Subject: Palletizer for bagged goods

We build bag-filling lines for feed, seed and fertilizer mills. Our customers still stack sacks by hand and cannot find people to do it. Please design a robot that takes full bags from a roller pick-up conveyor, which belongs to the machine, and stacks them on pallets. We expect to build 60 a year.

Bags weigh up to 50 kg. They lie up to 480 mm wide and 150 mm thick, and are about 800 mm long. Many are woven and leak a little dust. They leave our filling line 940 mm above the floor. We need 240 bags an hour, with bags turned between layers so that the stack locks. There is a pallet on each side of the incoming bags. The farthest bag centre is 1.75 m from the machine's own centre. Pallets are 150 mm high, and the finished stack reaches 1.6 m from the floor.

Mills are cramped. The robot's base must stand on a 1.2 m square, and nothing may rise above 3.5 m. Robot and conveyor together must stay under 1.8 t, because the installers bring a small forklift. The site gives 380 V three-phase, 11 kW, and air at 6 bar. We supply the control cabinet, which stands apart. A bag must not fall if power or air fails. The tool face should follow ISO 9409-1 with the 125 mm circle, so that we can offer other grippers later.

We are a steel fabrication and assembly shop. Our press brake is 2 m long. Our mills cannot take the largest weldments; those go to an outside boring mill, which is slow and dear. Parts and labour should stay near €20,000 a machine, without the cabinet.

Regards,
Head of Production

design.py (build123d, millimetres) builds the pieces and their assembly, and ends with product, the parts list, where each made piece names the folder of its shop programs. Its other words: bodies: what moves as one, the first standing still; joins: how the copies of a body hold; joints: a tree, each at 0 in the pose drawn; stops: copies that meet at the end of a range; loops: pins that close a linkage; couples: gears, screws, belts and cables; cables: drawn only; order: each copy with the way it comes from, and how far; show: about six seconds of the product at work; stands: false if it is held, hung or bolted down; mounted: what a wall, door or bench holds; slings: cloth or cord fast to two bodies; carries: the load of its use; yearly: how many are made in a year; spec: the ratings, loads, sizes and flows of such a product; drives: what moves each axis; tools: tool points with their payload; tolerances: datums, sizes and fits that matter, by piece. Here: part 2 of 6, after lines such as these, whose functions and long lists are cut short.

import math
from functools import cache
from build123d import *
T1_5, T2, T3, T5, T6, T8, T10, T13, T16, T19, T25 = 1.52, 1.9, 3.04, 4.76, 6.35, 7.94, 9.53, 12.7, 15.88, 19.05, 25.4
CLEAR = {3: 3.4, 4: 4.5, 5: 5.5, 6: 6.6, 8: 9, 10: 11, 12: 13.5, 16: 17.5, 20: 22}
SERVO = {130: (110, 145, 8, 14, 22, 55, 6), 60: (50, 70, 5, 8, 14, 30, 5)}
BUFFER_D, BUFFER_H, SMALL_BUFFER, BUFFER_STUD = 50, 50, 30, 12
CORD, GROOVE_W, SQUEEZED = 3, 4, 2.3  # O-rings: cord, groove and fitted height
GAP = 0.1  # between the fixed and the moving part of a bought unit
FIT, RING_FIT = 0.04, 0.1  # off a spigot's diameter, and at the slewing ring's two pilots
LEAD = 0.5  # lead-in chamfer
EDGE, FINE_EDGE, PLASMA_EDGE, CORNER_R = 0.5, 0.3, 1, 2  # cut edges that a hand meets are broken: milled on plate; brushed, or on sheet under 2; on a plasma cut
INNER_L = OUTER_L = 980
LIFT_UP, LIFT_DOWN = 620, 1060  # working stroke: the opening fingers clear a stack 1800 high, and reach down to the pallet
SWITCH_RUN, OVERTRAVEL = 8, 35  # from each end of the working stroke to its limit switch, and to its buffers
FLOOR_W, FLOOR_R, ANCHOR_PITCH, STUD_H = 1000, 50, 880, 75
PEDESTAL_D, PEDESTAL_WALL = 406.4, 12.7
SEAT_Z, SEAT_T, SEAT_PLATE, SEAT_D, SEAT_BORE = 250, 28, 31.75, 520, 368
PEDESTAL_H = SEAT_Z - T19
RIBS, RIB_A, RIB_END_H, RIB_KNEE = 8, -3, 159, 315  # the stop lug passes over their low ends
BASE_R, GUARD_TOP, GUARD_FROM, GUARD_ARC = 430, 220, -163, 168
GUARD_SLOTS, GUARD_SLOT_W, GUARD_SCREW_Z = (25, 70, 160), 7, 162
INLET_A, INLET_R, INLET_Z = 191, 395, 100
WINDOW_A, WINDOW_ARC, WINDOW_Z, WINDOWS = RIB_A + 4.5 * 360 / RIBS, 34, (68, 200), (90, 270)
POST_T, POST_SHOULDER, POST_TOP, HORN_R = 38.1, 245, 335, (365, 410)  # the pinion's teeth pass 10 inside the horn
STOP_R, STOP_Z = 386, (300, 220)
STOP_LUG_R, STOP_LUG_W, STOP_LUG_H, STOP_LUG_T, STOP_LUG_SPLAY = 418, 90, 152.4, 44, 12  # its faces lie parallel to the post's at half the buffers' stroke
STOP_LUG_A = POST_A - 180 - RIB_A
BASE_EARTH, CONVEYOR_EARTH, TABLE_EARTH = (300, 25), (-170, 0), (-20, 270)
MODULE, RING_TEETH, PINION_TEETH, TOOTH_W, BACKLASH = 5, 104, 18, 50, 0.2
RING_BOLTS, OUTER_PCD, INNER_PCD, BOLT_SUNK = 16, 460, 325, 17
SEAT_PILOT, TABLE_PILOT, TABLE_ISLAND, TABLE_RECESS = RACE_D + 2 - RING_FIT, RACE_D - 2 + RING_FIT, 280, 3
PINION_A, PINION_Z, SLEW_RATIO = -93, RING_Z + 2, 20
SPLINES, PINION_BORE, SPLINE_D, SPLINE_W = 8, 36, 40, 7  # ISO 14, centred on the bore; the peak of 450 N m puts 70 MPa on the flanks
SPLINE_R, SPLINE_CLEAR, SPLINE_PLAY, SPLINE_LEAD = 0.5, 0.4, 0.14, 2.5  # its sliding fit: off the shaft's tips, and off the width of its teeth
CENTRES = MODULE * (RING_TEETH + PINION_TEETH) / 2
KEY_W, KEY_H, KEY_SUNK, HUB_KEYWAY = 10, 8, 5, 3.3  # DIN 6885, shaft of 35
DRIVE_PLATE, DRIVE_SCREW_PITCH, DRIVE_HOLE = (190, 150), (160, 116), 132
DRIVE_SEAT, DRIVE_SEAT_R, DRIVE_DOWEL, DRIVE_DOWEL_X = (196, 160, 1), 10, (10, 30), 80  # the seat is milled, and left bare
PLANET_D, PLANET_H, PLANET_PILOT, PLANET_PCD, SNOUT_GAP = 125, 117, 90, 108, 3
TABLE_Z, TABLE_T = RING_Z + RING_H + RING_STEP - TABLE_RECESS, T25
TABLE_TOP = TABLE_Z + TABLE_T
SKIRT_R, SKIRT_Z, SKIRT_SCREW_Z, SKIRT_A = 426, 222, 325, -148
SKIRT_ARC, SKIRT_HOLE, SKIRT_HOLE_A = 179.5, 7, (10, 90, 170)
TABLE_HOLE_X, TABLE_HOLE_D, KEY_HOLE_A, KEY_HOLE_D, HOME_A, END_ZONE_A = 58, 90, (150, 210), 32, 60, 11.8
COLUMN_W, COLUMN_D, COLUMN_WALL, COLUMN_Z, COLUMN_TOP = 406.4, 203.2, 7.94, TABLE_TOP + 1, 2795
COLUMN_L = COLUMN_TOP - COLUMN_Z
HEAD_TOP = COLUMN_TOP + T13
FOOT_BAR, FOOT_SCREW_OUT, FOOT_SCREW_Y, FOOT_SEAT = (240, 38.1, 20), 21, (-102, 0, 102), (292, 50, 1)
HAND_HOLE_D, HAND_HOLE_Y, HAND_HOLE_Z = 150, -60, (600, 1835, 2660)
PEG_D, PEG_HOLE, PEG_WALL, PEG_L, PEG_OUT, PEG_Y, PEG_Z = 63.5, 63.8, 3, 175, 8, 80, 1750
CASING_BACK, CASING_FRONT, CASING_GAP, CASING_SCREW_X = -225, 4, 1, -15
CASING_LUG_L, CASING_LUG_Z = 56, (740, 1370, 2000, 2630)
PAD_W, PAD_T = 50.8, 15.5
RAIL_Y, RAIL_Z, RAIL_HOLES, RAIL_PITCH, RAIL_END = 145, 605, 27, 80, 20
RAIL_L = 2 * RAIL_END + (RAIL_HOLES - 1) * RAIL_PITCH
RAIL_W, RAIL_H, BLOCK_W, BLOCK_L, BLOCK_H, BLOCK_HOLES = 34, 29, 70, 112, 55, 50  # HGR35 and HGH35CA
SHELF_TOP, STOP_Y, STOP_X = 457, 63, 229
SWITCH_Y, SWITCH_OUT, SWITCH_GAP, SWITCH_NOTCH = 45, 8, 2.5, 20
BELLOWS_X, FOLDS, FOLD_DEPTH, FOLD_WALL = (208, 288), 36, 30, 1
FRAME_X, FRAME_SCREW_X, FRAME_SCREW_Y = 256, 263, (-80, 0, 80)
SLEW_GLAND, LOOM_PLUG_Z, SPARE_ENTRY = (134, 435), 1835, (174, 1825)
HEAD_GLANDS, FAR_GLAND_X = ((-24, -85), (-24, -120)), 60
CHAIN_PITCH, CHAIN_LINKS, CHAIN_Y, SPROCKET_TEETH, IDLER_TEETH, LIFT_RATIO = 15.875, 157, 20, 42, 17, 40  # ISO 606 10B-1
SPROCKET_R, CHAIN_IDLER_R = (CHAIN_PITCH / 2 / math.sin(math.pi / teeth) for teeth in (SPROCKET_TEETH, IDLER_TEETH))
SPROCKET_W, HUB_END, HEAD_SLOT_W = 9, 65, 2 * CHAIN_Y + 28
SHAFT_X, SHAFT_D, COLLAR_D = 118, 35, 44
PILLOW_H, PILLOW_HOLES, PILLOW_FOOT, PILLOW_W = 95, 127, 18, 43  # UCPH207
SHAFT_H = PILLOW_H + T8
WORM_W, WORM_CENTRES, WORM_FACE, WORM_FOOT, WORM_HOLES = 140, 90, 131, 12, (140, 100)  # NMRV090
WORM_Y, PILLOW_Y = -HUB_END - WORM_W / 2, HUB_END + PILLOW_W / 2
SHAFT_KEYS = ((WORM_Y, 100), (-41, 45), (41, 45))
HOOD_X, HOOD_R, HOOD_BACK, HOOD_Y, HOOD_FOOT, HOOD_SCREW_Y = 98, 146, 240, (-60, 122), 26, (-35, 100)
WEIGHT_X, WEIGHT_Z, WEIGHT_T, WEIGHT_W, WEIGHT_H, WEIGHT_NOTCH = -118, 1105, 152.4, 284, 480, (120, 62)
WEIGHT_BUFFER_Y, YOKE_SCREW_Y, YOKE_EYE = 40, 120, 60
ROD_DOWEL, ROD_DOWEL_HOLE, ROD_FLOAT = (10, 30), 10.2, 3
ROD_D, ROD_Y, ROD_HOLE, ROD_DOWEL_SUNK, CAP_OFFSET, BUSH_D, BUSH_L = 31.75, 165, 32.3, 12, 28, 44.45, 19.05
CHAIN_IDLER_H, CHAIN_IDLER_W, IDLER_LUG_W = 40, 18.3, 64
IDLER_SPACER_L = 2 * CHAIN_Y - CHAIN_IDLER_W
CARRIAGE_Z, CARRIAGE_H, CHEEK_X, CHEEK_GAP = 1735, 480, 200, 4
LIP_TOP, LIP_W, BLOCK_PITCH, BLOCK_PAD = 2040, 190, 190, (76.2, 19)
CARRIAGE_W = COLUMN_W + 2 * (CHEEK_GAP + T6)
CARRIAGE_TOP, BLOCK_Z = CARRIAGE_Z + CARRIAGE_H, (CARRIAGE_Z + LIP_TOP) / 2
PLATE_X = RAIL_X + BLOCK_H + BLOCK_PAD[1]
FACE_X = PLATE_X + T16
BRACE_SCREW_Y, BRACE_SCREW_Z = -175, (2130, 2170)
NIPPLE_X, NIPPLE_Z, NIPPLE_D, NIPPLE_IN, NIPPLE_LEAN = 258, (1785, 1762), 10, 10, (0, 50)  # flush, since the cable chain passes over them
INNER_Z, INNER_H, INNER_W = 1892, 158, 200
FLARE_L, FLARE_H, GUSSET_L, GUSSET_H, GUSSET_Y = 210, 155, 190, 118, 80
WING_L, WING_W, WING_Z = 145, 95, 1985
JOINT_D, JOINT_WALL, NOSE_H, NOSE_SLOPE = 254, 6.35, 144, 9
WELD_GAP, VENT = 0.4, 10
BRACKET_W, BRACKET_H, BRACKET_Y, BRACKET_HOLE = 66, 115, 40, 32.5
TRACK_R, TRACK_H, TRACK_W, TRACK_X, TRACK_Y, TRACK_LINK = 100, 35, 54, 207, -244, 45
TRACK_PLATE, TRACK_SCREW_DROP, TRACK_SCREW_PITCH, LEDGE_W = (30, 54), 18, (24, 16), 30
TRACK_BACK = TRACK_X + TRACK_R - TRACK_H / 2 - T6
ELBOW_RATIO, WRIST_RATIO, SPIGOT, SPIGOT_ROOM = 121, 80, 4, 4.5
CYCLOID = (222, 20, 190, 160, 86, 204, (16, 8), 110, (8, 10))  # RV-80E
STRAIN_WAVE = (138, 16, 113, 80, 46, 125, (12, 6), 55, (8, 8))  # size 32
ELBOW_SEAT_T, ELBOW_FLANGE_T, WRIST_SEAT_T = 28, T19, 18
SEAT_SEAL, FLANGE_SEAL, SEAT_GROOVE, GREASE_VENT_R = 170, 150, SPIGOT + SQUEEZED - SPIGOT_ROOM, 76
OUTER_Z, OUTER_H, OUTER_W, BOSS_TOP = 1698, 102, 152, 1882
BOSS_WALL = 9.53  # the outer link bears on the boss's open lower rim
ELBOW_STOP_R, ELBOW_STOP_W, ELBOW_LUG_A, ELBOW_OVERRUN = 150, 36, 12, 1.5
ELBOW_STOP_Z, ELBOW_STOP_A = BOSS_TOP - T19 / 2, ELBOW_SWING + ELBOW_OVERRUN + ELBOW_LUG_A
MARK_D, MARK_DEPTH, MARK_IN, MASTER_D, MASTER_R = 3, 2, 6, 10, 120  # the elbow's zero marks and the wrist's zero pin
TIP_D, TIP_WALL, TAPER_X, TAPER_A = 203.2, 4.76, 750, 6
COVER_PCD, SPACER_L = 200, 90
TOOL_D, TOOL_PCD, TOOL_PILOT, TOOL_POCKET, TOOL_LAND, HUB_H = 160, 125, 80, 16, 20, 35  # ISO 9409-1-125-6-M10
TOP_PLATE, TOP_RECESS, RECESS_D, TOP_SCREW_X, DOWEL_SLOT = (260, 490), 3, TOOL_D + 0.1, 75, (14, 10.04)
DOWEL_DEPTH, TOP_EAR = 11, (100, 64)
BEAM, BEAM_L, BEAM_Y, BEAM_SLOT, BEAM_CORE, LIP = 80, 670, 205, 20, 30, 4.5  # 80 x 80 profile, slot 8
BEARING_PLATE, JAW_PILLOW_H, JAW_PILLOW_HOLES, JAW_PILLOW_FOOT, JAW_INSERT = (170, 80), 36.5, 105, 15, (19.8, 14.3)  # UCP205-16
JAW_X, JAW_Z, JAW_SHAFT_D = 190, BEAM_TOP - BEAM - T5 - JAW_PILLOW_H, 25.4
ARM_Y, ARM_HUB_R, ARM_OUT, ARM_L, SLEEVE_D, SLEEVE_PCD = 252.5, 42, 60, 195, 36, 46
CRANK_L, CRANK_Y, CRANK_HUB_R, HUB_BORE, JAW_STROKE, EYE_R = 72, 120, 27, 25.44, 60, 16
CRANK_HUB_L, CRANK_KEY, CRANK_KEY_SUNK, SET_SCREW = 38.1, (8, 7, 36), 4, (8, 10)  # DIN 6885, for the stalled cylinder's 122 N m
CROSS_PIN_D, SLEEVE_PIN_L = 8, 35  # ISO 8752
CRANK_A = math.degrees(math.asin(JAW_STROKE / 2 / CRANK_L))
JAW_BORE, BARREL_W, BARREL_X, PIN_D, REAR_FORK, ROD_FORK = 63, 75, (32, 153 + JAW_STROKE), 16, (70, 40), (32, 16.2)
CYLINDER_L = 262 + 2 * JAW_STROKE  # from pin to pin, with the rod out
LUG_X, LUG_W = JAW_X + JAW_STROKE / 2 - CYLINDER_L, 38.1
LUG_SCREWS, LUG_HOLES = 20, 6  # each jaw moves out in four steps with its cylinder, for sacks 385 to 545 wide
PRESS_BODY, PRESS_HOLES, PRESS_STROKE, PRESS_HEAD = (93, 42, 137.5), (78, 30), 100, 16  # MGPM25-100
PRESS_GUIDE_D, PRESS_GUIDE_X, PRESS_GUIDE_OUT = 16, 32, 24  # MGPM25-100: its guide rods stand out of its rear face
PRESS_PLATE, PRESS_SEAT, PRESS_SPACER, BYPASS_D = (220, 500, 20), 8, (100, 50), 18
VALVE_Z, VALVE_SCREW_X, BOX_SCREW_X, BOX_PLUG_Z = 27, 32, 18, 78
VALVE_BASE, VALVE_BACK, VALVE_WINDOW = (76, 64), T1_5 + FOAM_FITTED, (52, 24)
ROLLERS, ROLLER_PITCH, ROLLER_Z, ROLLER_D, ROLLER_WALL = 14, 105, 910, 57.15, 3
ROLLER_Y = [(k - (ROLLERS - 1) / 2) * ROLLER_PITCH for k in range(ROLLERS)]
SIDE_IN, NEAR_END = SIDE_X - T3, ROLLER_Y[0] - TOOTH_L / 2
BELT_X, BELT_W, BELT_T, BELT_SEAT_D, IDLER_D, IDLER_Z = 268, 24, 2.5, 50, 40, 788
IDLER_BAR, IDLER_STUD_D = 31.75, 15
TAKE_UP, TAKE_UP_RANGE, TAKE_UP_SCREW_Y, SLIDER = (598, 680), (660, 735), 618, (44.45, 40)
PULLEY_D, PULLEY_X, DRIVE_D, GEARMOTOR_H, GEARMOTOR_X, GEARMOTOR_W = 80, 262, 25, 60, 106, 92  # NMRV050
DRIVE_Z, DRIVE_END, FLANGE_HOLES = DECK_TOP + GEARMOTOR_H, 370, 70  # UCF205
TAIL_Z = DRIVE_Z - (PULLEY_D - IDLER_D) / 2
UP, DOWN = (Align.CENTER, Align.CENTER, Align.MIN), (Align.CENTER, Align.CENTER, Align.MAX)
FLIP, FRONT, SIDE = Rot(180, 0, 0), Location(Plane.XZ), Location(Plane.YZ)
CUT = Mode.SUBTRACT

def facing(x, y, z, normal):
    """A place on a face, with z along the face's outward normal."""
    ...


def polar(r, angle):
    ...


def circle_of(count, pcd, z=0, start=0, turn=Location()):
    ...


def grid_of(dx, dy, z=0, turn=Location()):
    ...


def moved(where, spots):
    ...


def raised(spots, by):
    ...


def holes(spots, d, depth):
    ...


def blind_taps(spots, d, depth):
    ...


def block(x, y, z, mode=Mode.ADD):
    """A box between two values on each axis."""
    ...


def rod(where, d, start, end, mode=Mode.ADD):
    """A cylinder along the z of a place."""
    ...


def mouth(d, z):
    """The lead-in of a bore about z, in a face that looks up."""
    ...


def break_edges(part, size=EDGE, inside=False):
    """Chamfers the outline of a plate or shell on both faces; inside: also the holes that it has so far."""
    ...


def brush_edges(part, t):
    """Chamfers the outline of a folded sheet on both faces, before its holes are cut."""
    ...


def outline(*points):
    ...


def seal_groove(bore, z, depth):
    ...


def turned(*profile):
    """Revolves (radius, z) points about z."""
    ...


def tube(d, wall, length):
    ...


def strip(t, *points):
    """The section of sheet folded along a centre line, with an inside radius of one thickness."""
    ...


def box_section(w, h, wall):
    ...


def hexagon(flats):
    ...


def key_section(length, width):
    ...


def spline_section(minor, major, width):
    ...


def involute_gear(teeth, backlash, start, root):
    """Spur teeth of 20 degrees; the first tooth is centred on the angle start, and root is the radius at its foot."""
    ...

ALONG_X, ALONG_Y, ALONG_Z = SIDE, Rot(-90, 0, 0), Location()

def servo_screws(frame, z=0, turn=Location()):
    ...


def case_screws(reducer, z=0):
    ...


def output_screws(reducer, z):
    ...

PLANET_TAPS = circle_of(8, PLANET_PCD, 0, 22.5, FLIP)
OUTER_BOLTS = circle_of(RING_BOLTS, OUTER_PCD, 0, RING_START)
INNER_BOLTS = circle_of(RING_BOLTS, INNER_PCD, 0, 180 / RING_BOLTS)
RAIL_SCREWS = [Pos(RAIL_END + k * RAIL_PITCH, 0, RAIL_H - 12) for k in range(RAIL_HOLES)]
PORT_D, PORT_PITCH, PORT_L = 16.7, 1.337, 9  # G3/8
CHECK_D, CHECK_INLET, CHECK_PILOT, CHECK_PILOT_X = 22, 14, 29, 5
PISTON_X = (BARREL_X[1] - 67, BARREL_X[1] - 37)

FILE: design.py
@cache
def check_valve():
    """Its banjo takes the hose from +y. Toward -y, one small outlet branches off that hose and the other is the pilot; the button toward +x bleeds the cylinder."""
    with BuildPart() as part:
        extrude(hexagon(CHECK_D), 5)
        rod(ALONG_Z, PORT_D, -PORT_L, 0)
        rod(ALONG_Z, CHECK_D, 5, CHECK_PILOT + 6)
        rod(Pos(0, 0, CHECK_INLET) * ALONG_Y, 12, 0, CHECK_D)
        rod(Pos(0, 0, CHECK_PILOT - 3) * ALONG_X, 7, 0, CHECK_D / 2 + 4)
        for k in (-1, 1):
            rod(Pos(k * CHECK_PILOT_X, 0, CHECK_PILOT) * FRONT, 8, 0, CHECK_D / 2 + 4)
    return part.part


@cache
def jaw_rod():
    (width, gap), end = ROD_FORK, CYLINDER_L + 19
    with BuildPart() as part:
        rod(ALONG_X, JAW_BORE - GAP, *PISTON_X)
        rod(ALONG_X, 20, PISTON_X[1], CYLINDER_L - 64)
        extrude(Plane.YZ.offset(CYLINDER_L - 72) * hexagon(24), 8)  # lock nut
        block((CYLINDER_L - 64, end), (-width / 2, width / 2), (-width / 2, width / 2))
        block((CYLINDER_L - 32, end), (-gap / 2, gap / 2), (-width / 2, width / 2), CUT)
        rod(Pos(CYLINDER_L, 0, 0) * ALONG_Y, PIN_D, -width, width, CUT)
    return part.part


@cache
def clevis_pin(fork):
    r, groove = PIN_D / 2 - 0.025, -fork[0] - 0.2
    with BuildPart() as part:
        turned((0, 3), (11, 3), (11, 0), (r, 0), (r, groove), (6, groove), (6, groove - 1.35), (r, groove - 1.35), (r, groove - 4.3), (r - LEAD, groove - 4.8), (0, groove - 4.8))
    return part.part


@cache
def e_clip():
    with BuildPart() as part:
        turned((6, 0), (11.5, 0), (11.5, 1.3), (6, 1.3))
        block((0, 12), (-5.1, 5.1), (0, 1.3), CUT)
    return part.part


PRESS_TAPS, PRESS_GUIDES = grid_of(*PRESS_HOLES), [Pos(k * PRESS_GUIDE_X, 0) for k in (-1, 1)]
PRESS_HEAD_TAPS = grid_of(*PRESS_HOLES, -PRESS_BODY[2] - PRESS_HEAD, FLIP)
PRESS_PORTS = [(0, -PRESS_BODY[1] / 2 - 12, z) for z in (-30, -120)]


@cache
def press_body():
    """Guided air cylinder, bore 25: its rear face at z = 0, rods downward."""
    w, d, h = PRESS_BODY
    with BuildPart() as part:
        Box(w, d, h, align=DOWN)
        for _, y, z in PRESS_PORTS:
            rod(Pos(0, 0, z) * FRONT, 12, d / 2, -y)
        rod(ALONG_Z, 25, -24 - PRESS_STROKE, -14, CUT)
        rod(ALONG_Z, 12 + GAP, -h, -14, CUT)
        holes(PRESS_GUIDES, PRESS_GUIDE_D + GAP, h)
        holes(PRESS_TAPS, 6, 13)
    return part.part


@cache
def press_rod():
    w, d, h = PRESS_BODY
    with BuildPart() as part:
        block((1 - w / 2, w / 2 - 1), (1 - d / 2, d / 2 - 1), (-h - PRESS_HEAD, -h - 6))
        for guide in PRESS_GUIDES:
            rod(guide, PRESS_GUIDE_D, -h - 6, PRESS_GUIDE_OUT)
        rod(ALONG_Z, 12, -h - 6, -24)
        rod(ALONG_Z, 25 - GAP, -24, -14)
        holes(PRESS_HEAD_TAPS, 6, 10)
    return part.part


VALVE_OUTLETS = [(x, y) for y in (-5.5, 5.5) for x in (-19, -7, 5)]
VALVE_TAPS = [Pos(k * VALVE_SCREW_X, 0, 0) * FLIP for k in (-1, 1)]


@cache
def valve_island():
    """Three 5/3 valves on one base. Its six push-in outlets and the silencer of all their exhausts stand out of its back at z = 0, outside the box."""
    w, h = VALVE_BASE
    with BuildPart() as part:
        block((-w / 2, w / 2), (44 - h, 44), (0, 16))
        rod(Pos(18, 0), 12, -26, 0)
        for x in (-19, 0, 19):
            block((x - 9, x + 9), (-14, 24), (16, 42))
            block((x - 8, x + 8), (24, 44), (18, 44))
        block((-26, -13), (44, 57), (24, 37))  # push-in elbow for the supply
        for x, y in VALVE_OUTLETS:
            rod(Pos(x, y), 10, -14, 0)
        holes(VALVE_TAPS, 4, 10)
    return part.part


@cache
def spacer(d, flats, length):
    with BuildPart() as part:
        extrude(hexagon(flats), length)
        rod(ALONG_Z, d, -10, 0)
        holes([Pos(0, 0, length)], d, 14)
    return part.part


@cache
def clinch_nut():
    with BuildPart() as part:
        turned((2, -0.9), (2.7, -0.9), (2.7, 0), (3.95, 0), (3.95, 2), (2, 2))
    return part.part


# ================================================================ conveyor and base units
@cache
def idler_stud():
    """Its seat at z = 0; the wheel runs at the far end."""
    wheel, r = SIDE_IN - IDLER_BAR - BELT_X - BELT_W / 2, IDLER_STUD_D / 2
    with BuildPart() as part:
        turned((0, 0), (12, 0), (12, wheel - 16), (r, wheel - 16), (r, wheel + 16), (11, wheel + 16), (11, wheel + 19), (0, wheel + 19))
        holes([FLIP], 8, 18)
    return part.part


@cache
def idler_wheel():
    bore, r, end = IDLER_STUD_D / 2 + GAP, IDLER_D / 2, 16 - GAP
    with BuildPart() as part:
        turned((bore, -end), (r + 3, -end), (r + 3, -13), (r, -13), (r, 13), (r + 3, 13), (r + 3, end), (bore, end))
    return part.part


IDLERS = [(ROLLER_Y[0], TAIL_Z), *[(y + ROLLER_PITCH / 2, IDLER_Z) for y in ROLLER_Y[:-1]], TAKE_UP]


@cache
def belt():
    """One flat belt weaves over the rollers and under the idlers, clear of the fingers' gaps; the take-up wraps it round the pulley."""
    wheels = [(Vector(*IDLERS[0]), IDLER_D / 2)]
    for k, y in enumerate(ROLLER_Y):
        wheels.append((Vector(y, ROLLER_Z), BELT_SEAT_D / 2))
        wheels.append((Vector(*IDLERS[k + 1]), -IDLER_D / 2 - BELT_T) if k < ROLLERS - 1 else (Vector(y, DRIVE_Z), PULLEY_D / 2))
    wheels.append((Vector(*TAKE_UP), -IDLER_D / 2 - BELT_T))
    normals = []
    for (a, ra), (b, rb) in zip(wheels, wheels[1:] + wheels[:1]):
        normals.append((b - a).normalized().rotate(Axis.Z, math.degrees(math.acos((ra - rb) / (b - a).length))))
    with BuildPart() as part:
        with BuildSketch(Plane.YZ):
            for out, mode in ((BELT_T, Mode.ADD), (0, CUT)):
                with BuildLine():
                    for k, (centre, r) in enumerate(wheels):
                        (following, next_r), arriving, leaving = wheels[(k + 1) % len(wheels)], normals[k - 1], normals[k]
                        TangentArc(centre + arriving * (r + out), centre + leaving * (r + out), tangent=arriving.rotate(Axis.Z, -90))
                        Line(centre + leaving * (r + out), following + leaving * (next_r + out))
                make_face(mode=mode)
        extrude(amount=BELT_W)
    return part.part


@cache
def edge_trim():
    """Clipped over the sill of the hand hole that the cables pass."""
    outer, inner = PEDESTAL_D / 2, PEDESTAL_D / 2 - PEDESTAL_WALL
    with BuildPart() as part:
        section = outline((inner - 3, -15), (inner, -15), (inner, 0), (outer, 0), (outer, -15), (outer + 3, -15), (outer + 3, 4), (inner - 3, 4))
        revolve(Plane.XZ * section, Axis.Z, WINDOW_ARC - 1)
    return part.part


@cache
def grommet():
    r, t = TABLE_HOLE_D / 2, TABLE_T
    with BuildPart() as part:
        turned((r - 7, 3), (r + 2.5, 3), (r + 2.5, 0), (r, 0), (r, -t), (r + 2.5, -t), (r + 2.5, -t - 3), (r - 7, -t - 3))
    return part.part


INLET_SCREWS = grid_of(32, 130)


@cache
def base_connector():
    """Modular heavy-duty connector, size 24B, with its latches and a closed back shell."""
    with BuildPart() as part:
        with BuildSketch():
            RectangleRounded(43, 140, 4)
        extrude(amount=4)
        block((-21, 21), (-58, 58), (4, 28))
        block((-17, 17), (-55, 55), (-25, 0))
        for y in ((-50, -35), (35, 50)):
            block((-25, 25), y, (14, 26))
        holes(raised(INLET_SCREWS, 4), CLEAR[4], 4)
    return part.part


# ================================================================ base
ANCHORS = grid_of(ANCHOR_PITCH, ANCHOR_PITCH, T19)
EARTH_STUD = Rot(0, 0, INLET_A) * Pos(*BASE_EARTH, T19)


@cache
def make_floor_plate():
    with BuildPart() as part:
        with BuildSketch():
            RectangleRounded(FLOOR_W, FLOOR_W, FLOOR_R)
        extrude(amount=T19)
        chamfer(part.edges().group_by(Axis.Z)[-1], EDGE)
        holes(ANCHORS, CLEAR[20], T19)
        holes([EARTH_STUD], 6, T19)
    return part.part


@cache
def make_pedestal():
    """One hand hole lets in the cables. The slew brings each inner bolt of the ring to the other, where a torque wrench reaches it from below."""
    r = PEDESTAL_D / 2
    with BuildPart() as part:
        turned((r - PEDESTAL_WALL, 0), (r, 0), (r, PEDESTAL_H), (r - PEDESTAL_WALL, PEDESTAL_H))
        low, high = (z - T19 for z in WINDOW_Z)
        for angle in WINDOWS:
            revolve(Rot(0, 0, angle - WINDOW_ARC / 2) * (Plane.XZ * outline((r / 2, low), (r + 1, low), (r + 1, high), (r / 2, high))), Axis.Z, WINDOW_ARC, mode=CUT)
    return part.part


RIB_OUT = BASE_R - T2 - 0.05


@cache
def make_rib():
    r, relief = PEDESTAL_D / 2, 14
    with BuildPart() as part:
        extrude(outline((r + relief, 0), (RIB_OUT, 0), (RIB_OUT, RIB_END_H), (RIB_KNEE, RIB_END_H), (SEAT_D / 2 - 10, PEDESTAL_H),
                        (r + relief, PEDESTAL_H), (r, PEDESTAL_H - relief), (r, relief)), T13 / 2, both=True)
        blind_taps([facing(RIB_OUT, GUARD_SCREW_Z - T19, 0, (1, 0, 0))], 6, 12)
    return part.part


@cache
def make_ring_seat():
    """Its face and the spigot for the slewing ring are milled on the welded base."""
    pilot = SEAT_PILOT / 2
    with BuildPart() as part:
        turned((SEAT_BORE / 2, 0), (SEAT_D / 2, 0), (SEAT_D / 2, SEAT_T), (pilot, SEAT_T), (pilot, SEAT_PLATE - LEAD), (pilot - LEAD, SEAT_PLATE), (SEAT_BORE / 2, SEAT_PLATE))
        holes(raised(OUTER_BOLTS, SEAT_T), 16, SEAT_T)
    return part.part


@cache
def make_guard():
    height, screw = GUARD_TOP - T19, GUARD_SCREW_Z - T19
    with BuildPart() as part:
        revolve(Plane.XZ * outline((BASE_R - T2, 0), (BASE_R, 0), (BASE_R, height), (BASE_R - T2, height)), Axis.Z, GUARD_ARC)
        for angle in GUARD_SLOTS:
            extrude(Plane((*polar(BASE_R, angle), height), (0, 0, 1), (*polar(1, angle), 0)) * key_section(2 * (height - screw) + GUARD_SLOT_W, GUARD_SLOT_W), 5, both=True, mode=CUT)
        break_edges(part, FINE_EDGE)
    return part.part


@cache
def make_stop_post():
    """Butts the pedestal, which places it. The pinion passes over its shoulder; its horn meets the buffers, and is the target of the slew's three switches."""
    r, (near, far), shoulder, top, relief = PEDESTAL_D / 2, HORN_R, POST_SHOULDER - T19, POST_TOP - T19, 20
    with BuildPart() as part:
        extrude(outline((r + relief, 0), (far, 0), (far, top), (near, top), (near, shoulder + relief), (near - relief, shoulder), (r, shoulder), (r, relief)), POST_T / 2, both=True)
    return part.part


@cache
def make_inlet_plate():
    with BuildPart() as part:
        block((-32, 32), (T19 - INLET_Z, 76), (-T8, 0))
        block((-17.5, 17.5), (-56, 56), (-T8, 0), CUT)
        holes(INLET_SCREWS, 4, T8)
    return part.part


# ================================================================ turntable and slew drive
SLEW_DRIVE = Pos(*polar(CENTRES, PINION_A))
DRIVE_SCREWS, DRIVE_DOWELS = grid_of(*DRIVE_SCREW_PITCH), [Pos(k * DRIVE_DOWEL_X, 0) for k in (-1, 1)]
CABLE_HOLE, KEY_HOLES = Pos(TABLE_HOLE_X, 0), [Pos(*polar(OUTER_PCD / 2, a)) for a in KEY_HOLE_A]
HOME, *END_ZONES = [Pos(*polar(STOP_R, a)) for a in (HOME_A, STOP_LUG_A + END_ZONE_A, STOP_LUG_A - END_ZONE_A)]
RODS, WEIGHT_BUFFERS = ([Pos(WEIGHT_X, k * y) for k in (-1, 1)] for y in (ROD_Y, WEIGHT_BUFFER_Y))
FEET = [Pos(COLUMN_D / 2, 0) * Rot(0, 0, a) * Pos(COLUMN_D / 2, 0, -FOOT_SEAT[2]) for a in (0, 180)]
FOOT_SCREWS = [Pos(FOOT_SCREW_OUT, y, FOOT_BAR[2]) for y in FOOT_SCREW_Y]
SKIRT_TURNS = [Rot(0, 0, SKIRT_A + half + a) for half in (0, 180) for a in SKIRT_HOLE_A]


@cache
def make_turntable():
    """Its top face is at z = 0. The slewing ring's recess and the seats of the column's feet and the drive plate are milled after welding."""
    inner, pilot = TABLE_ISLAND / 2, TABLE_PILOT / 2
    with BuildPart() as part:
        Cylinder(BASE_R, TABLE_T, align=DOWN)
        break_edges(part, PLASMA_EDGE)
        recess = outline((inner, 0), (pilot + LEAD, 0), (pilot, LEAD), (pilot, TABLE_RECESS), (inner, TABLE_RECESS))
        revolve(Pos(0, 0, -TABLE_T) * (Plane.XZ * recess), Axis.Z, mode=CUT)
        for foot in FEET:
            extrude(foot * Pos(FOOT_BAR[1] / 2, 0) * Rot(0, 0, 90) * key_section(*FOOT_SEAT[:2]), FOOT_SEAT[2], mode=CUT)
            holes(moved(foot, raised(FOOT_SCREWS, -FOOT_BAR[2])), 16, TABLE_T)
        holes([CABLE_HOLE], TABLE_HOLE_D, TABLE_T)
        holes(KEY_HOLES, KEY_HOLE_D, TABLE_T)  # behind the casing; the slew brings one or the other over each outer bolt of the ring
        holes([SLEW_DRIVE], DRIVE_HOLE, TABLE_T)
        with BuildSketch(SLEW_DRIVE):
            RectangleRounded(*DRIVE_SEAT[:2], DRIVE_SEAT_R)
        extrude(amount=-DRIVE_SEAT[2], mode=CUT)
        holes(moved(SLEW_DRIVE, DRIVE_SCREWS), 10, TABLE_T)
        holes(moved(SLEW_DRIVE, DRIVE_DOWELS), DRIVE_DOWEL[0], TABLE_T)
        holes(INNER_BOLTS, 16, TABLE_T)
        holes(RODS, ROD_DOWEL[0], ROD_DOWEL_SUNK)
        holes([HOME, *END_ZONES], 12, TABLE_T)
        blind_taps(WEIGHT_BUFFERS, 8, BUFFER_STUD + 2)
        blind_taps([Pos(*TABLE_EARTH)], 6, 10)
    return part.part


@cache
def make_skirt():
    """One of two halves, which come off sideways for greasing the gear and setting its backlash."""
    height = TABLE_Z - SKIRT_Z
    with BuildPart() as part:
        revolve(Plane.XZ * outline((SKIRT_R - T1_5, 0), (SKIRT_R, 0), (SKIRT_R, height), (SKIRT_R - T1_5, height)), Axis.Z, SKIRT_ARC)
        break_edges(part, FINE_EDGE)
        holes([facing(*polar(SKIRT_R, a), SKIRT_SCREW_Z - SKIRT_Z, (*polar(1, a), 0)) for a in SKIRT_HOLE_A], SKIRT_HOLE, 2 * T1_5)
    return part.part


@cache
def make_skirt_lug():
    with BuildPart() as part:
        block((-12, 12), (-14, TABLE_Z - SKIRT_SCREW_Z), (-T8, 0))
        holes([Location()], 6, T8)
    return part.part


STOP_LUG_TAPS = [facing(STOP_R, z - TABLE_Z, k * STOP_LUG_T / 2, (-polar(1, STOP_LUG_SPLAY)[1], 0, k * polar(1, STOP_LUG_SPLAY)[0])) for k in (-1, 1) for z in STOP_Z]


@cache
def make_stop_lug():
    """Origin on the slew's axis, under the turntable; y is upward. A wedge with two buffers on each face."""
    side = [(x, STOP_LUG_T / 2 + (x - STOP_R) * math.tan(math.radians(STOP_LUG_SPLAY))) for x in (STOP_LUG_R - STOP_LUG_W, STOP_LUG_R)]
    with BuildPart() as part:
        extrude(Plane.XZ * outline(*side, *[(x, -z) for x, z in reversed(side)]), STOP_LUG_H, dir=(0, -1, 0))
        blind_taps(STOP_LUG_TAPS, 12, BUFFER_STUD + 3)
    return part.part


@cache
def make_drive_plate():
    """Its slots set the backlash; two dowels, reamed through it and the turntable after that, carry the tooth force."""
    with BuildPart() as part:
        with BuildSketch():
            RectangleRounded(*DRIVE_PLATE, 12)
            Circle(PLANET_PILOT / 2, mode=CUT)
            with Locations(*DRIVE_SCREWS):
                SlotOverall(CLEAR[10] + 4, CLEAR[10], rotation=90, mode=CUT)
        extrude(amount=T13)
        mouth(PLANET_PILOT, T13)
        holes(PLANET_TAPS, CLEAR[8], T13)
        holes(raised(DRIVE_DOWELS, T13), DRIVE_DOWEL[0], T13)
    return part.part


@cache
def make_pinion():
    """Slides onto the gearbox's splines by hand, either way up; anaerobic retaining compound fills the play of the flanks."""
    r = PINION_BORE / 2
    with BuildPart() as part:
        extrude(involute_gear(PINION_TEETH, BACKLASH / 2, 0, 2.1), TOOTH_W)
        extrude(spline_section(PINION_BORE, SPLINE_D, SPLINE_W), TOOTH_W, mode=CUT)
        with Locations(FLIP, Pos(0, 0, TOOTH_W)):
            Cone(r - LEAD, r + SPLINE_LEAD, SPLINE_LEAD + LEAD, align=DOWN, mode=CUT)
    return part.part


# ================================================================ column
HALF_W = COLUMN_W / 2
TRACK_FIXED_X = TRACK_X - TRACK_R
LIMITS = [facing(COLUMN_D, SWITCH_Y, z, (1, 0, 0)) for z in (CARRIAGE_Z - LIFT_DOWN - SWITCH_RUN, LIP_TOP + LIFT_UP + SWITCH_RUN)]
COLUMN_GLAND, SPARE_PLUG = (facing(x, -HALF_W, z, (0, -1, 0)) for x, z in (SLEW_GLAND, SPARE_ENTRY))
LOOM_PLUG = Pos(TRACK_FIXED_X, -HALF_W, LOOM_PLUG_Z) * FRONT
FAR_GLAND = facing(FAR_GLAND_X, HALF_W, SLEW_GLAND[1], (0, 1, 0))
HAND_HOLES, PEG = [facing(0, HAND_HOLE_Y, z, (-1, 0, 0)) for z in HAND_HOLE_Z], facing(0, PEG_Y, PEG_Z, (-1, 0, 0))


@cache
def make_column():
    """Origin under the middle of its rear face. Behind the casing, a hand hole faces each limit switch and the loom's plug."""
    foot = Pos(0, 0, -COLUMN_Z)
    with BuildPart() as part:
        extrude(Pos(COLUMN_D / 2, 0) * box_section(COLUMN_D, COLUMN_W, COLUMN_WALL), COLUMN_L)
        chamfer(part.faces().sort_by(Axis.Z)[-1].outer_wire().edges(), FINE_EDGE)
        for spots, d in (([COLUMN_GLAND, LOOM_PLUG], 32), ([FAR_GLAND], 20), ([SPARE_PLUG], 16), (LIMITS, 12), (HAND_HOLES, HAND_HOLE_D), ([PEG], PEG_HOLE)):
            holes(moved(foot, spots), d, COLUMN_WALL)
        with Locations(*moved(foot, HAND_HOLES)):
            Cone(HAND_HOLE_D / 2, HAND_HOLE_D / 2 + FINE_EDGE, FINE_EDGE, align=DOWN, mode=CUT)
        holes(moved(foot, raised(LIMITS, COLUMN_WALL - COLUMN_D)), CLEAR[8], COLUMN_WALL)  # for two screws that hold it on the mill
    return part.part


@cache
def make_column_foot():
    length, width, t = FOOT_BAR
    with BuildPart() as part:
        block((0, width), (-length / 2, length / 2), (0, t))
        holes(FOOT_SCREWS, CLEAR[16], t)
    return part.part


@cache
def make_cable_peg():
    """The leads are tied to it, and hang free from here to the base, so that the slew twists them over 1.6 m."""
    with BuildPart() as part:
        tube(PEG_D, PEG_WALL, PEG_L)
    return part.part


@cache
def make_rail_pad():
    with BuildPart() as part:
        block((0, RAIL_L), (-PAD_W / 2, PAD_W / 2), (-PAD_T, 0))
        holes(raised(RAIL_SCREWS, 12 - RAIL_H), 8, PAD_T)
    return part.part


FRAME_SCREWS = [Pos(FRAME_SCREW_X, y) for y in FRAME_SCREW_Y]
HOOD_SCREWS = [Pos(x, y) for x in (10 - HOOD_BACK - HOOD_FOOT, HOOD_R + HOOD_FOOT - 10) for y in HOOD_SCREW_Y]
PILLOW_SCREWS = [Pos(k * PILLOW_HOLES / 2, 0) for k in (-1, 1)]


@cache
def make_head_plate():
    """Its top face is at z = 0."""
    back, front = WEIGHT_X - 18, SHAFT_X + SPROCKET_R + 14
    with BuildPart() as part:
        with BuildSketch():
            with Locations(((CASING_BACK + BELLOWS_X[1]) / 2, 0)):
                RectangleRounded(BELLOWS_X[1] - CASING_BACK, COLUMN_W, 3)
            with Locations(((back + front) / 2, 0)):
                RectangleRounded(front - back, HEAD_SLOT_W, 8, mode=CUT)
        extrude(amount=-T13)
        break_edges(part)
        holes(moved(Pos(SHAFT_X, WORM_Y), grid_of(*WORM_HOLES)), 12, T13)
        holes(moved(Pos(SHAFT_X, PILLOW_Y), PILLOW_SCREWS), 12, T13)
        holes(moved(Pos(HOOD_X, 0), HOOD_SCREWS), 6, T13)
        holes(FRAME_SCREWS, 5, T13)
        holes(RODS, ROD_HOLE, T13)
        holes(moved(Pos(CAP_OFFSET, 0), RODS), 6, T13)
        for spot, thread in zip(HEAD_GLANDS, (20, 16)):
            holes([Pos(*spot)], thread, T13)
    return part.part


@cache
def make_shelf():
    with BuildPart() as part:
        block((COLUMN_D, BELLOWS_X[1]), (-HALF_W, HALF_W), (-T6, 0))
        break_edges(part)
        holes(FRAME_SCREWS, 5, T6)
        holes([Pos(COLUMN_D + FOOT_SCREW_OUT, y) for y in FOOT_SCREW_Y], KEY_HOLE_D, T6)  # over the front foot's screws
    return part.part


@cache
def make_bellows_frame():
    with BuildPart() as part:
        block(BELLOWS_X, (-HALF_W, HALF_W), (0, T3))
        block((BELLOWS_X[0], FRAME_X), (FOLD_DEPTH - HALF_W, HALF_W - FOLD_DEPTH), (0, T3), CUT)
        break_edges(part, FINE_EDGE)
        holes(raised(FRAME_SCREWS, T3), CLEAR[5], T3)
    return part.part


@cache
def make_stop_block():
    with BuildPart() as part:
        block((COLUMN_D - STOP_X, BUFFER_D / 2), (-BUFFER_D / 2, BUFFER_D / 2), (-T16, 0))
        holes([Location()], 10, T16)
    return part.part


@cache
def make_casing_lug():
    with BuildPart() as part:
        block((2 * CASING_SCREW_X, 0), (0, CASING_LUG_L), (-T13 / 2, T13 / 2))
        blind_taps([facing(CASING_SCREW_X, 0, 0, (0, -1, 0))], 5, 11)
    return part.part


CASING_H = COLUMN_TOP - TABLE_TOP - 2 * CASING_GAP


@cache
def make_casing_side():
    # Longer than the brake, so the casing is three panels welded at the corners
    with BuildPart() as part:
        block((CASING_BACK, CASING_FRONT), (0, CASING_H), (0, T2))
        break_edges(part, FINE_EDGE)
        holes([Pos(CASING_SCREW_X, z - TABLE_TOP - CASING_GAP, T2) for z in CASING_LUG_Z], 7, T2)
    return part.part


@cache
def make_casing_back():
    with BuildPart() as part:
        block((T2 - HALF_W, HALF_W - T2), (0, CASING_H), (0, T2))
        break_edges(part, FINE_EDGE)
    return part.part


def track_plate(wall):
    """Its origin lies on the middle of the cable chain, and its welded edge toward +x."""
    reach, h = TRACK_PLATE
    with BuildPart() as part:
        block((-reach, -wall - TRACK_Y), (-h / 2, h / 2), (0, T6))
        holes(grid_of(*TRACK_SCREW_PITCH, T6), CLEAR[5], T6)
    return part.part


@cache
def make_column_track_plate():
    return track_plate(HALF_W)


@cache
def make_carriage_track_plate():
    return track_plate(CARRIAGE_W / 2)


# ================================================================ lift drive and counterweight
SHAFT_ENDS = (WORM_Y - WORM_W / 2, HUB_END + PILLOW_W + 2)

@cache
def make_head_shaft():
    """Along z; the keyways face +x."""
    (near, far), r, collar = SHAFT_ENDS, SHAFT_D / 2 - 0.01, CHAIN_Y - SPROCKET_W / 2
    with BuildPart() as part:
        turned((0, near), (r - 1, near), (r, near + 1), (r, -collar), (COLLAR_D / 2, -collar), (COLLAR_D / 2, collar), (r, collar), (r, far - 1), (r - 1, far), (0, far))
        for z, length in SHAFT_KEYS:
            extrude(Plane((SHAFT_D / 2 - KEY_SUNK, 0, z), (0, 0, 1), (1, 0, 0)) * key_section(length, KEY_W), KEY_H, mode=CUT)
    return part.part


@cache
def make_bearing_pad():
    with BuildPart() as part:
        with BuildSketch():
            RectangleRounded(PILLOW_HOLES + 40, 56, 4)
        extrude(amount=T8)
        holes(raised(PILLOW_SCREWS, T8), CLEAR[12], T8)
    return part.part


def hood_line(inset):
    """Half an octagon over the sprockets, whose rear slope runs on over the idlers."""
    r, back = HOOD_R - inset, HOOD_BACK - inset
    flat = r * math.tan(math.pi / 8)
    return [(-back, SHAFT_H + r + flat - back), (-flat, SHAFT_H + r), (flat, SHAFT_H + r), (r, SHAFT_H + flat)]


@cache
def make_hood():
    mid = T1_5 / 2
    with BuildPart() as part:
        section = strip(T1_5, (-HOOD_BACK - HOOD_FOOT, mid), (mid - HOOD_BACK, mid), *hood_line(mid), (HOOD_R - mid, mid), (HOOD_R + HOOD_FOOT, mid))
        extrude(Plane.XZ.offset(-HOOD_Y[0]) * section, HOOD_Y[1] - HOOD_Y[0], dir=(0, 1, 0))
        brush_edges(part, T1_5)
        holes(raised(HOOD_SCREWS, T1_5), 7, T1_5)
    return part.part


def hood_end(slot):
    with BuildPart() as part:
        with BuildSketch() as sketch:
            Polygon((HOOD_R - T1_5, 0), *reversed(hood_line(T1_5)), (T1_5 - HOOD_BACK, 0), align=None)
            fillet(sketch.vertices().filter_by(lambda v: v.Y > 0), T1_5)
            if slot:
                with Locations((SHAFT_X - HOOD_X, 0)):
                    SlotOverall(2 * SHAFT_H + slot, slot, rotation=90, mode=CUT)
        extrude(amount=T1_5)
    return part.part


@cache
def make_hood_near_end():
    return hood_end(78)


@cache
def make_hood_far_end():
    return hood_end(0)


@cache
def make_idler_lug():
    """Origin on the idlers' screw, which comes from +z."""
    with BuildPart() as part:
        with BuildSketch() as sketch:
            with Locations((0, -CHAIN_IDLER_H)):
                Rectangle(IDLER_LUG_W, CHAIN_IDLER_H + 22, align=(Align.CENTER, Align.MIN))
            chamfer(sketch.vertices().group_by(Axis.Y)[-1], 15)
        extrude(amount=-T19)
        holes([Location()], 16, T19)
    return part.part


@cache
def make_idler_spacer():
    bore, r, length = 8.25, 13, IDLER_SPACER_L
    with BuildPart() as part:
        turned((bore + LEAD, 0), (r - LEAD, 0), (r, LEAD), (r, length - LEAD), (r - LEAD, length), (bore + LEAD, length), (bore, length - LEAD), (bore, LEAD))
    return part.part


WEIGHT_ANCHORS, YOKE_SCREWS, YOKE_BORES = ([Pos(0, k * y) for k in (-1, 1)] for y in (CHAIN_Y, YOKE_SCREW_Y, ROD_Y))


@cache
def make_counterweight():
    """The notch under the upper yoke leaves room for the chain anchors and their nuts."""
    with BuildPart() as part:
        with BuildSketch(Plane.YZ):
            Rectangle(WEIGHT_W, WEIGHT_H, align=(Align.CENTER, Align.MIN))
            with Locations((0, WEIGHT_H)):
                RectangleRounded(WEIGHT_NOTCH[0], 2 * WEIGHT_NOTCH[1], 6, mode=CUT)
        extrude(amount=WEIGHT_T / 2, both=True)
        blind_taps(raised(YOKE_SCREWS, WEIGHT_H) + moved(FLIP, YOKE_SCREWS), 12, 28)
    return part.part


@cache
def make_yoke():
    with BuildPart() as part:
        with BuildSketch():
            RectangleRounded(WEIGHT_T, WEIGHT_W, 6)
            SlotCenterToCenter(2 * ROD_Y, YOKE_EYE, rotation=90)
        extrude(amount=T16)
        holes(raised(YOKE_SCREWS + WEIGHT_ANCHORS, T16), CLEAR[12], T16)
        holes(raised(YOKE_BORES, T16), BUSH_D, T16)
    return part.part


ROD_L = HEAD_TOP - TABLE_TOP - ROD_FLOAT


@cache
def make_guide_rod():
    """Hangs from its cap; its foot floats on a dowel in the turntable."""
    with BuildPart() as part:
        Cylinder(ROD_D / 2, ROD_L, align=DOWN)
        blind_taps([Location()], 6, 12)
        holes([Pos(0, 0, -ROD_L) * FLIP], ROD_DOWEL_HOLE, ROD_DOWEL[1] - ROD_DOWEL_SUNK)
    return part.part


@cache
def make_rod_cap():
    with BuildPart() as part:
        extrude(Pos(CAP_OFFSET / 2 - 5, 0) * key_section(CAP_OFFSET + 36, 40), T3)
        holes([Pos(x, 0, T3) for x in (0, CAP_OFFSET)], CLEAR[6], T3)
    return part.part


# ================================================================ carriage and inner link
PAD_HOLES = [Pos(0, k * BLOCK_PITCH / 2) * hole for k in (-1, 1) for hole in grid_of(BLOCK_HOLES, BLOCK_HOLES)]
BLOCK_PADS = [Pos(k * RAIL_Y, 0) for k in (-1, 1)]
BLOCK_SCREWS = [pad * hole for pad in BLOCK_PADS for hole in raised(PAD_HOLES, T16)]
BRACE_SCREWS = [Pos(BRACE_SCREW_Y, z - BLOCK_Z, T16) for z in BRACE_SCREW_Z]
CARRIAGE_ANCHORS = [Pos(SHAFT_X + SPROCKET_R, k * CHAIN_Y) for k in (-1, 1)]


@cache
def make_carriage_plate():
    """Its origin lies between the four blocks. Two taps near its top take the shipping brace, and are plugged by its screws."""
    with BuildPart() as part:
        block((-CARRIAGE_W / 2, CARRIAGE_W / 2), (CARRIAGE_Z - BLOCK_Z, CARRIAGE_TOP - BLOCK_Z), (0, T16))
        break_edges(part, FINE_EDGE)
        holes(BLOCK_SCREWS, CLEAR[8], T16)
        holes(BRACE_SCREWS, 8, T16)
    return part.part


@cache
def make_block_pad():
    """Both pads are faced in one cut on the welded link."""
    with BuildPart() as part:
        Box(BLOCK_PAD[0], LIP_TOP - CARRIAGE_Z, BLOCK_PAD[1], align=DOWN)
        holes(PAD_HOLES, CLEAR[8], BLOCK_PAD[1])
    return part.part


VANE_X = COLUMN_D + SWITCH_OUT + SWITCH_GAP


@cache
def make_carriage_lip():
    with BuildPart() as part:
        block((BELLOWS_X[0], PLATE_X), (-LIP_W / 2, LIP_W / 2), (-T16, 0))
        block((BELLOWS_X[0], VANE_X), (SWITCH_Y - SWITCH_NOTCH / 2, SWITCH_Y + SWITCH_NOTCH / 2), (-T16, 0), CUT)
        holes(CARRIAGE_ANCHORS, CLEAR[12], T16)
        holes(FRAME_SCREWS, 5, T16)
    return part.part


@cache
def make_switch_vane():
    """Keeps a limit switch tripped through the whole overtravel."""
    with BuildPart() as part:
        block((-SWITCH_NOTCH / 2, SWITCH_NOTCH / 2), (T16, LIP_TOP - CARRIAGE_Z - T16), (0, T6))
    return part.part


@cache
def make_cheek():
    with BuildPart() as part:
        block((0, PLATE_X - CHEEK_X), (0, CARRIAGE_H), (0, T6))
        break_edges(part)
        holes([Pos(NIPPLE_X - CHEEK_X, z - CARRIAGE_Z, T6) for z in NIPPLE_Z], NIPPLE_D, T6)  # for the nipples of this side's two blocks
    return part.part


@cache
def make_track_ledge():
    """Braces the cable chain's plate on the near cheek."""
    with BuildPart() as part:
        block((CHEEK_X, TRACK_BACK), (-LEDGE_W, 0), (-T10, 0))
    return part.part


INNER_IN = INNER_W / 2 - T6
INNER_SPAN = INNER_L - FACE_X


@cache
def make_inner_side():
    end = INNER_SPAN - math.sqrt((JOINT_D / 2) ** 2 - INNER_IN ** 2)
    with BuildPart() as part:
        extrude(outline((0, 0), (end, 0), (end, INNER_H), (FLARE_L, INNER_H), (10, INNER_H + FLARE_H), (0, INNER_H + FLARE_H)), T6)
        break_edges(part, FINE_EDGE)
    return part.part


@cache
def make_inner_deck():
    with BuildPart() as part:
        block((0, INNER_SPAN), (-INNER_IN, INNER_IN), (0, T6))
        holes([Pos(INNER_SPAN, 0, T6)], JOINT_D, T6)
        holes([Pos(FLARE_L, 0, T6)], VENT, T6)
    return part.part


def gusset(length, height):
    with BuildPart() as part:
        extrude(outline((10, 0), (length, 0), (length, 8), (8, height), (0, height), (0, 10)), T6)
    return part.part


@cache
def make_gusset():
    return gusset(GUSSET_L, GUSSET_H)


@cache
def make_wing():
    return gusset(WING_L, WING_W)


def zero_mark(z):
    """The two marks are drilled with the arm set straight, and stand one over the other at the elbow's zero."""
    holes([facing(0, JOINT_D / 2, z, (0, 1, 0))], MARK_D, MARK_DEPTH)


@cache
def make_elbow_nose():
    with BuildPart() as part:
        tube(JOINT_D, JOINT_WALL, 2 * NOSE_H)
        split(bisect_by=Plane(Pos(0, 0, NOSE_H) * Rot(0, NOSE_SLOPE, 0)), keep=Keep.BOTTOM)
        zero_mark(MARK_IN)
    return part.part


def drive_seat(d, t, reducer, frame):
    """Carries a reducer below and its motor above, each on a pilot; faces and pilots are milled in the welded, stress-relieved link."""
    pilot, body = SERVO[frame][0] / 2, reducer[2] / 2
    turned((body + LEAD, 0), (d / 2 - 1, 0), (d / 2, 1), (d / 2, t - 1), (d / 2 - 1, t), (pilot + LEAD, t), (pilot, t - LEAD), (pilot, SPIGOT_ROOM), (body, SPIGOT_ROOM), (body, LEAD))


ELBOW_SEAT_D, WRIST_SEAT_D = JOINT_D - 2 * JOINT_WALL - WELD_GAP, TIP_D - 2 * TIP_WALL - WELD_GAP
GREASE_VENT = Pos(0, GREASE_VENT_R, ELBOW_SEAT_T)


@cache
def make_elbow_seat():
    """The lid of the reducer's grease chamber; the motor, which has a shaft seal, stands on liquid gasket."""
    with BuildPart() as part:
        drive_seat(ELBOW_SEAT_D, ELBOW_SEAT_T, CYCLOID, 130)
        holes(case_screws(CYCLOID, ELBOW_SEAT_T), 8, ELBOW_SEAT_T)  # the RV-80E's case has plain holes of 9, and is screwed up into these
        seal_groove(SEAT_SEAL, SPIGOT_ROOM, SEAT_GROOVE)
        blind_taps(servo_screws(130, ELBOW_SEAT_T), 8, 14)
        holes([GREASE_VENT], 6, ELBOW_SEAT_T)
    return part.part


@cache
def make_elbow_stop():
    """Origin under its buffer; y is upward."""
    with BuildPart() as part:
        block((-ELBOW_STOP_W / 2, ELBOW_STOP_W / 2), (-ELBOW_STOP_W / 2, INNER_Z - ELBOW_STOP_Z), (-T19, 0))
        holes([Location()], 8, T19)
    return part.part


@cache
def make_conduit_bracket():
    top = BRACKET_H - T5 / 2
    with BuildPart() as part:
        extrude(Plane.YZ * strip(T5, (-BRACKET_Y, 0), (-BRACKET_Y, top), (27, top)), BRACKET_W / 2, both=True)
        holes([Pos(0, 0, BRACKET_H)], BRACKET_HOLE, T5)
    return part.part


# ================================================================ outer link and wrist
OUTER_IN = OUTER_W / 2 - T6
BOSS_BORE = JOINT_D - 2 * BOSS_WALL
ELBOW_FLANGE_D = BOSS_BORE - WELD_GAP
COVER_SCREWS = circle_of(3, COVER_PCD, 0, 0, FLIP)
TOOL_SCREWS, TOOL_DOWEL = circle_of(6, TOOL_PCD, 0, 30, FLIP), Pos(TOOL_PCD / 2, 0) * FLIP


@cache
def make_elbow_boss():
    with BuildPart() as part:
        tube(JOINT_D, BOSS_WALL, BOSS_TOP - OUTER_Z)
        zero_mark(BOSS_TOP - OUTER_Z - MARK_IN)
    return part.part


@cache
def make_elbow_lug():
    inner, outer = JOINT_D / 2, ELBOW_STOP_R + ELBOW_STOP_W / 2
    with BuildPart() as part:
        revolve(Rot(0, 0, -ELBOW_LUG_A) * (Plane.XZ * outline((inner, -T19), (outer, -T19), (outer, 0), (inner, 0))), Axis.Z, 2 * ELBOW_LUG_A)
    return part.part


@cache
def make_elbow_flange():
    """The floor of the reducer's grease chamber; its recess is milled in the welded, stress-relieved link."""
    t, floor = ELBOW_FLANGE_T, ELBOW_FLANGE_T - SPIGOT
    with BuildPart() as part:
        Cylinder(ELBOW_FLANGE_D / 2, t, align=UP)
        holes([Pos(0, 0, t)], CYCLOID[3], SPIGOT)
        mouth(CYCLOID[3], t)
        seal_groove(FLANGE_SEAL, floor, -SQUEEZED)
        holes(output_screws(CYCLOID, 0), CLEAR[10], t)
        holes(COVER_SCREWS, 6, t)
        holes([FLIP], 10, t)
    return part.part


@cache
def make_elbow_cover():
    with BuildPart() as part:
        Cylinder(BOSS_BORE / 2 - 1, T1_5, align=UP)
        holes(COVER_SCREWS, CLEAR[6], T1_5)
    return part.part


def taper_run():
    """How far the inside face of the splayed end runs before it meets the wrist's tube."""
    along, across = polar(1, TAPER_A)
    to_middle = (OUTER_L - TAPER_X) * along - OUTER_IN * across
    return to_middle - math.sqrt(to_middle ** 2 - (OUTER_L - TAPER_X) ** 2 - OUTER_IN ** 2 + (TIP_D / 2) ** 2)


@cache
def make_outer_side():
    start, y = math.sqrt((JOINT_D / 2) ** 2 - OUTER_IN ** 2), OUTER_IN + T6 / 2
    knee = T6 / 2 * math.tan(math.radians(TAPER_A / 2))
    dx, dy = polar(taper_run() - knee, TAPER_A)
    with BuildPart() as part:
        extrude(strip(T6, (start, y), (TAPER_X - knee, y), (TAPER_X - knee + dx, y + dy)), OUTER_H / 2, both=True)
        brush_edges(part, T6)
    return part.part


@cache
def make_outer_deck():
    dx, dy = polar(taper_run(), TAPER_A)
    side = [(0, OUTER_IN), (TAPER_X, OUTER_IN), (TAPER_X + dx, OUTER_IN + dy)]
    with BuildPart() as part:
        extrude(outline(*[(x, -y) for x, y in side], *reversed(side)), T6)
        holes([Pos(0, 0, T6)], JOINT_D, T6)
        holes([Pos(OUTER_L, 0, T6)], TIP_D, T6)
        holes([Pos(OUTER_L - MASTER_R, 0, T6)], MASTER_D, T6)  # a pin dropped through into the top plate sets the wrist's zero
    return part.part


@cache
def make_wrist_nose():
    with BuildPart() as part:
        tube(TIP_D, TIP_WALL, OUTER_H)
    return part.part


@cache
def make_wrist_seat():
    with BuildPart() as part:
        drive_seat(WRIST_SEAT_D, WRIST_SEAT_T, STRAIN_WAVE, 60)
        holes(case_screws(STRAIN_WAVE, WRIST_SEAT_T), CLEAR[6], WRIST_SEAT_T)
        holes(servo_screws(60, WRIST_SEAT_T), 5, WRIST_SEAT_T)
    return part.part


@cache
def make_tool_flange():
    """Its face at z = 0 is ISO 9409-1-125-6-M10."""
    r, pilot, seat = (TOOL_D - FIT) / 2, TOOL_PILOT / 2, STRAIN_WAVE[3] / 2
    with BuildPart() as part:
        turned((pilot + LEAD, 0), (r - LEAD, 0), (r, LEAD), (r, TOOL_LAND), (r - 1, TOOL_LAND + 1), (r - 1, HUB_H - 2), (r - 3, HUB_H),
               (seat + LEAD, HUB_H), (seat, HUB_H - LEAD), (seat, HUB_H - SPIGOT), (15, HUB_H - SPIGOT), (15, TOOL_POCKET), (pilot, TOOL_POCKET), (pilot, LEAD))
        holes(output_screws(STRAIN_WAVE, TOOL_POCKET), CLEAR[8], HUB_H)
        blind_taps(TOOL_SCREWS, 10, 18)
        holes([TOOL_DOWEL], 10, 15)
    return part.part


# ================================================================ gripper
TOP_SCREWS = [Pos(i * TOP_SCREW_X, j * BEAM_Y + k * BEAM_SLOT) for i in (-1, 1) for j in (-1, 1) for k in (-1, 1)]
HANDS = (Rot(0, 0, 0), Rot(0, 0, 180))
LUG_ROWS = [[hand * Pos(LUG_X + (k - 0.5) * LUG_SCREWS, -CRANK_Y) for k in range(LUG_HOLES)] for hand in HANDS]


@cache
def make_top_plate():
    with BuildPart() as part:
        with BuildSketch():
            RectangleRounded(*TOP_PLATE, 10)
            with Locations(*[hand * Pos(LUG_X + LUG_SCREWS, -CRANK_Y) for hand in HANDS]):
                RectangleRounded(*TOP_EAR, 10)
        extrude(amount=T19)
        holes(raised(LUG_ROWS[0] + LUG_ROWS[1], T19), CLEAR[8], T19)
        holes([Pos(-MASTER_R, 0, T19)], MASTER_D, T19)
        break_edges(part, inside=True)
        holes([Pos(0, 0, T19)], RECESS_D, TOP_RECESS)
        mouth(RECESS_D, T19)
        holes(TOOL_SCREWS, CLEAR[10], T19)
        extrude(Pos(TOOL_PCD / 2, 0, T19) * key_section(*DOWEL_SLOT), -TOP_RECESS - DOWEL_DEPTH, mode=CUT)  # sets the angle only, and keeps the dowel in
        holes(raised(TOP_SCREWS, T19), CLEAR[8], T19)
        holes(raised(PRESS_GUIDES, T19), BYPASS_D, T19)
        holes(raised(PRESS_TAPS, T19), CLEAR[6], T19)
        holes(raised(PRESS_TAPS, T19), 11, T19 - PRESS_SEAT)
    return part.part


@cache
def make_press_spacer():
    with BuildPart() as part:
        with BuildSketch():
            RectangleRounded(*PRESS_SPACER, 8)
        extrude(amount=T13)
        holes(raised(PRESS_TAPS, T13), CLEAR[6], T13)
        holes(raised(PRESS_GUIDES, T13), BYPASS_D, T13)
    return part.part


@cache
def make_beam():
    face = BEAM / 2
    slot = [(face + 1, 4.1), (face - LIP, 4.1), (face - LIP, 8), (face - LIP - 3, 8), (face - 12.5, 5)]
    with BuildPart() as part:
        with BuildSketch(Plane.YZ):
            RectangleRounded(BEAM, BEAM, 4)
            RectangleRounded(BEAM_CORE, BEAM_CORE, 3, mode=CUT)
            with PolarLocations(0, 4):
                with Locations((0, -BEAM_SLOT), (0, BEAM_SLOT)):
                    Polygon(*slot, *[(x, -y) for x, y in reversed(slot)], align=None, mode=CUT)
                with Locations((28, 0)):
                    Rectangle(18, 17, mode=CUT)
        extrude(amount=BEAM_L / 2, both=True)
    return part.part


JAW_PILLOW_SCREWS = [Pos(k * JAW_PILLOW_HOLES / 2, 0) for k in (-1, 1)]


@cache
def make_bearing_plate():
    with BuildPart() as part:
        with BuildSketch():
            RectangleRounded(*BEARING_PLATE, 5)
        extrude(amount=T5)
        holes(moved(Pos(0, BEAM_SLOT, T5), JAW_PILLOW_SCREWS), CLEAR[8], T5)
    return part.part


JAW_SHAFT_L = 2 * (ARM_Y + T19)
CRANK_SEAT, CRANK_KEY_Z = Pos(0, 0, CRANK_Y - T16 / 2), CRANK_Y + (CRANK_HUB_L - T16) / 2
CRANK_TAP = facing(CRANK_HUB_R, 0, CRANK_HUB_L / 2, (1, 0, 0))
SLEEVE_PINS = [Rot(0, 0, CRANK_A) * facing(-SLEEVE_PIN_L / 2, 0, k * (ARM_Y + T19 / 2), (-1, 0, 0)) for k in (-1, 1)]
SLEEVE_SCREWS = circle_of(6, SLEEVE_PCD, T19)


@cache
def make_jaw_shaft():
    """Along z; the crank's keyway faces +x. Its only cross holes lie outside the bearings, clear of the bending."""
    width, height, length = CRANK_KEY
    with BuildPart() as part:
        Cylinder(JAW_SHAFT_D / 2, JAW_SHAFT_L)
        holes(SLEEVE_PINS, CROSS_PIN_D, SLEEVE_PIN_L)
        extrude(Plane((JAW_SHAFT_D / 2 - CRANK_KEY_SUNK, 0, CRANK_KEY_Z), (0, 0, 1), (1, 0, 0)) * key_section(length, width), height, mode=CUT)
    return part.part
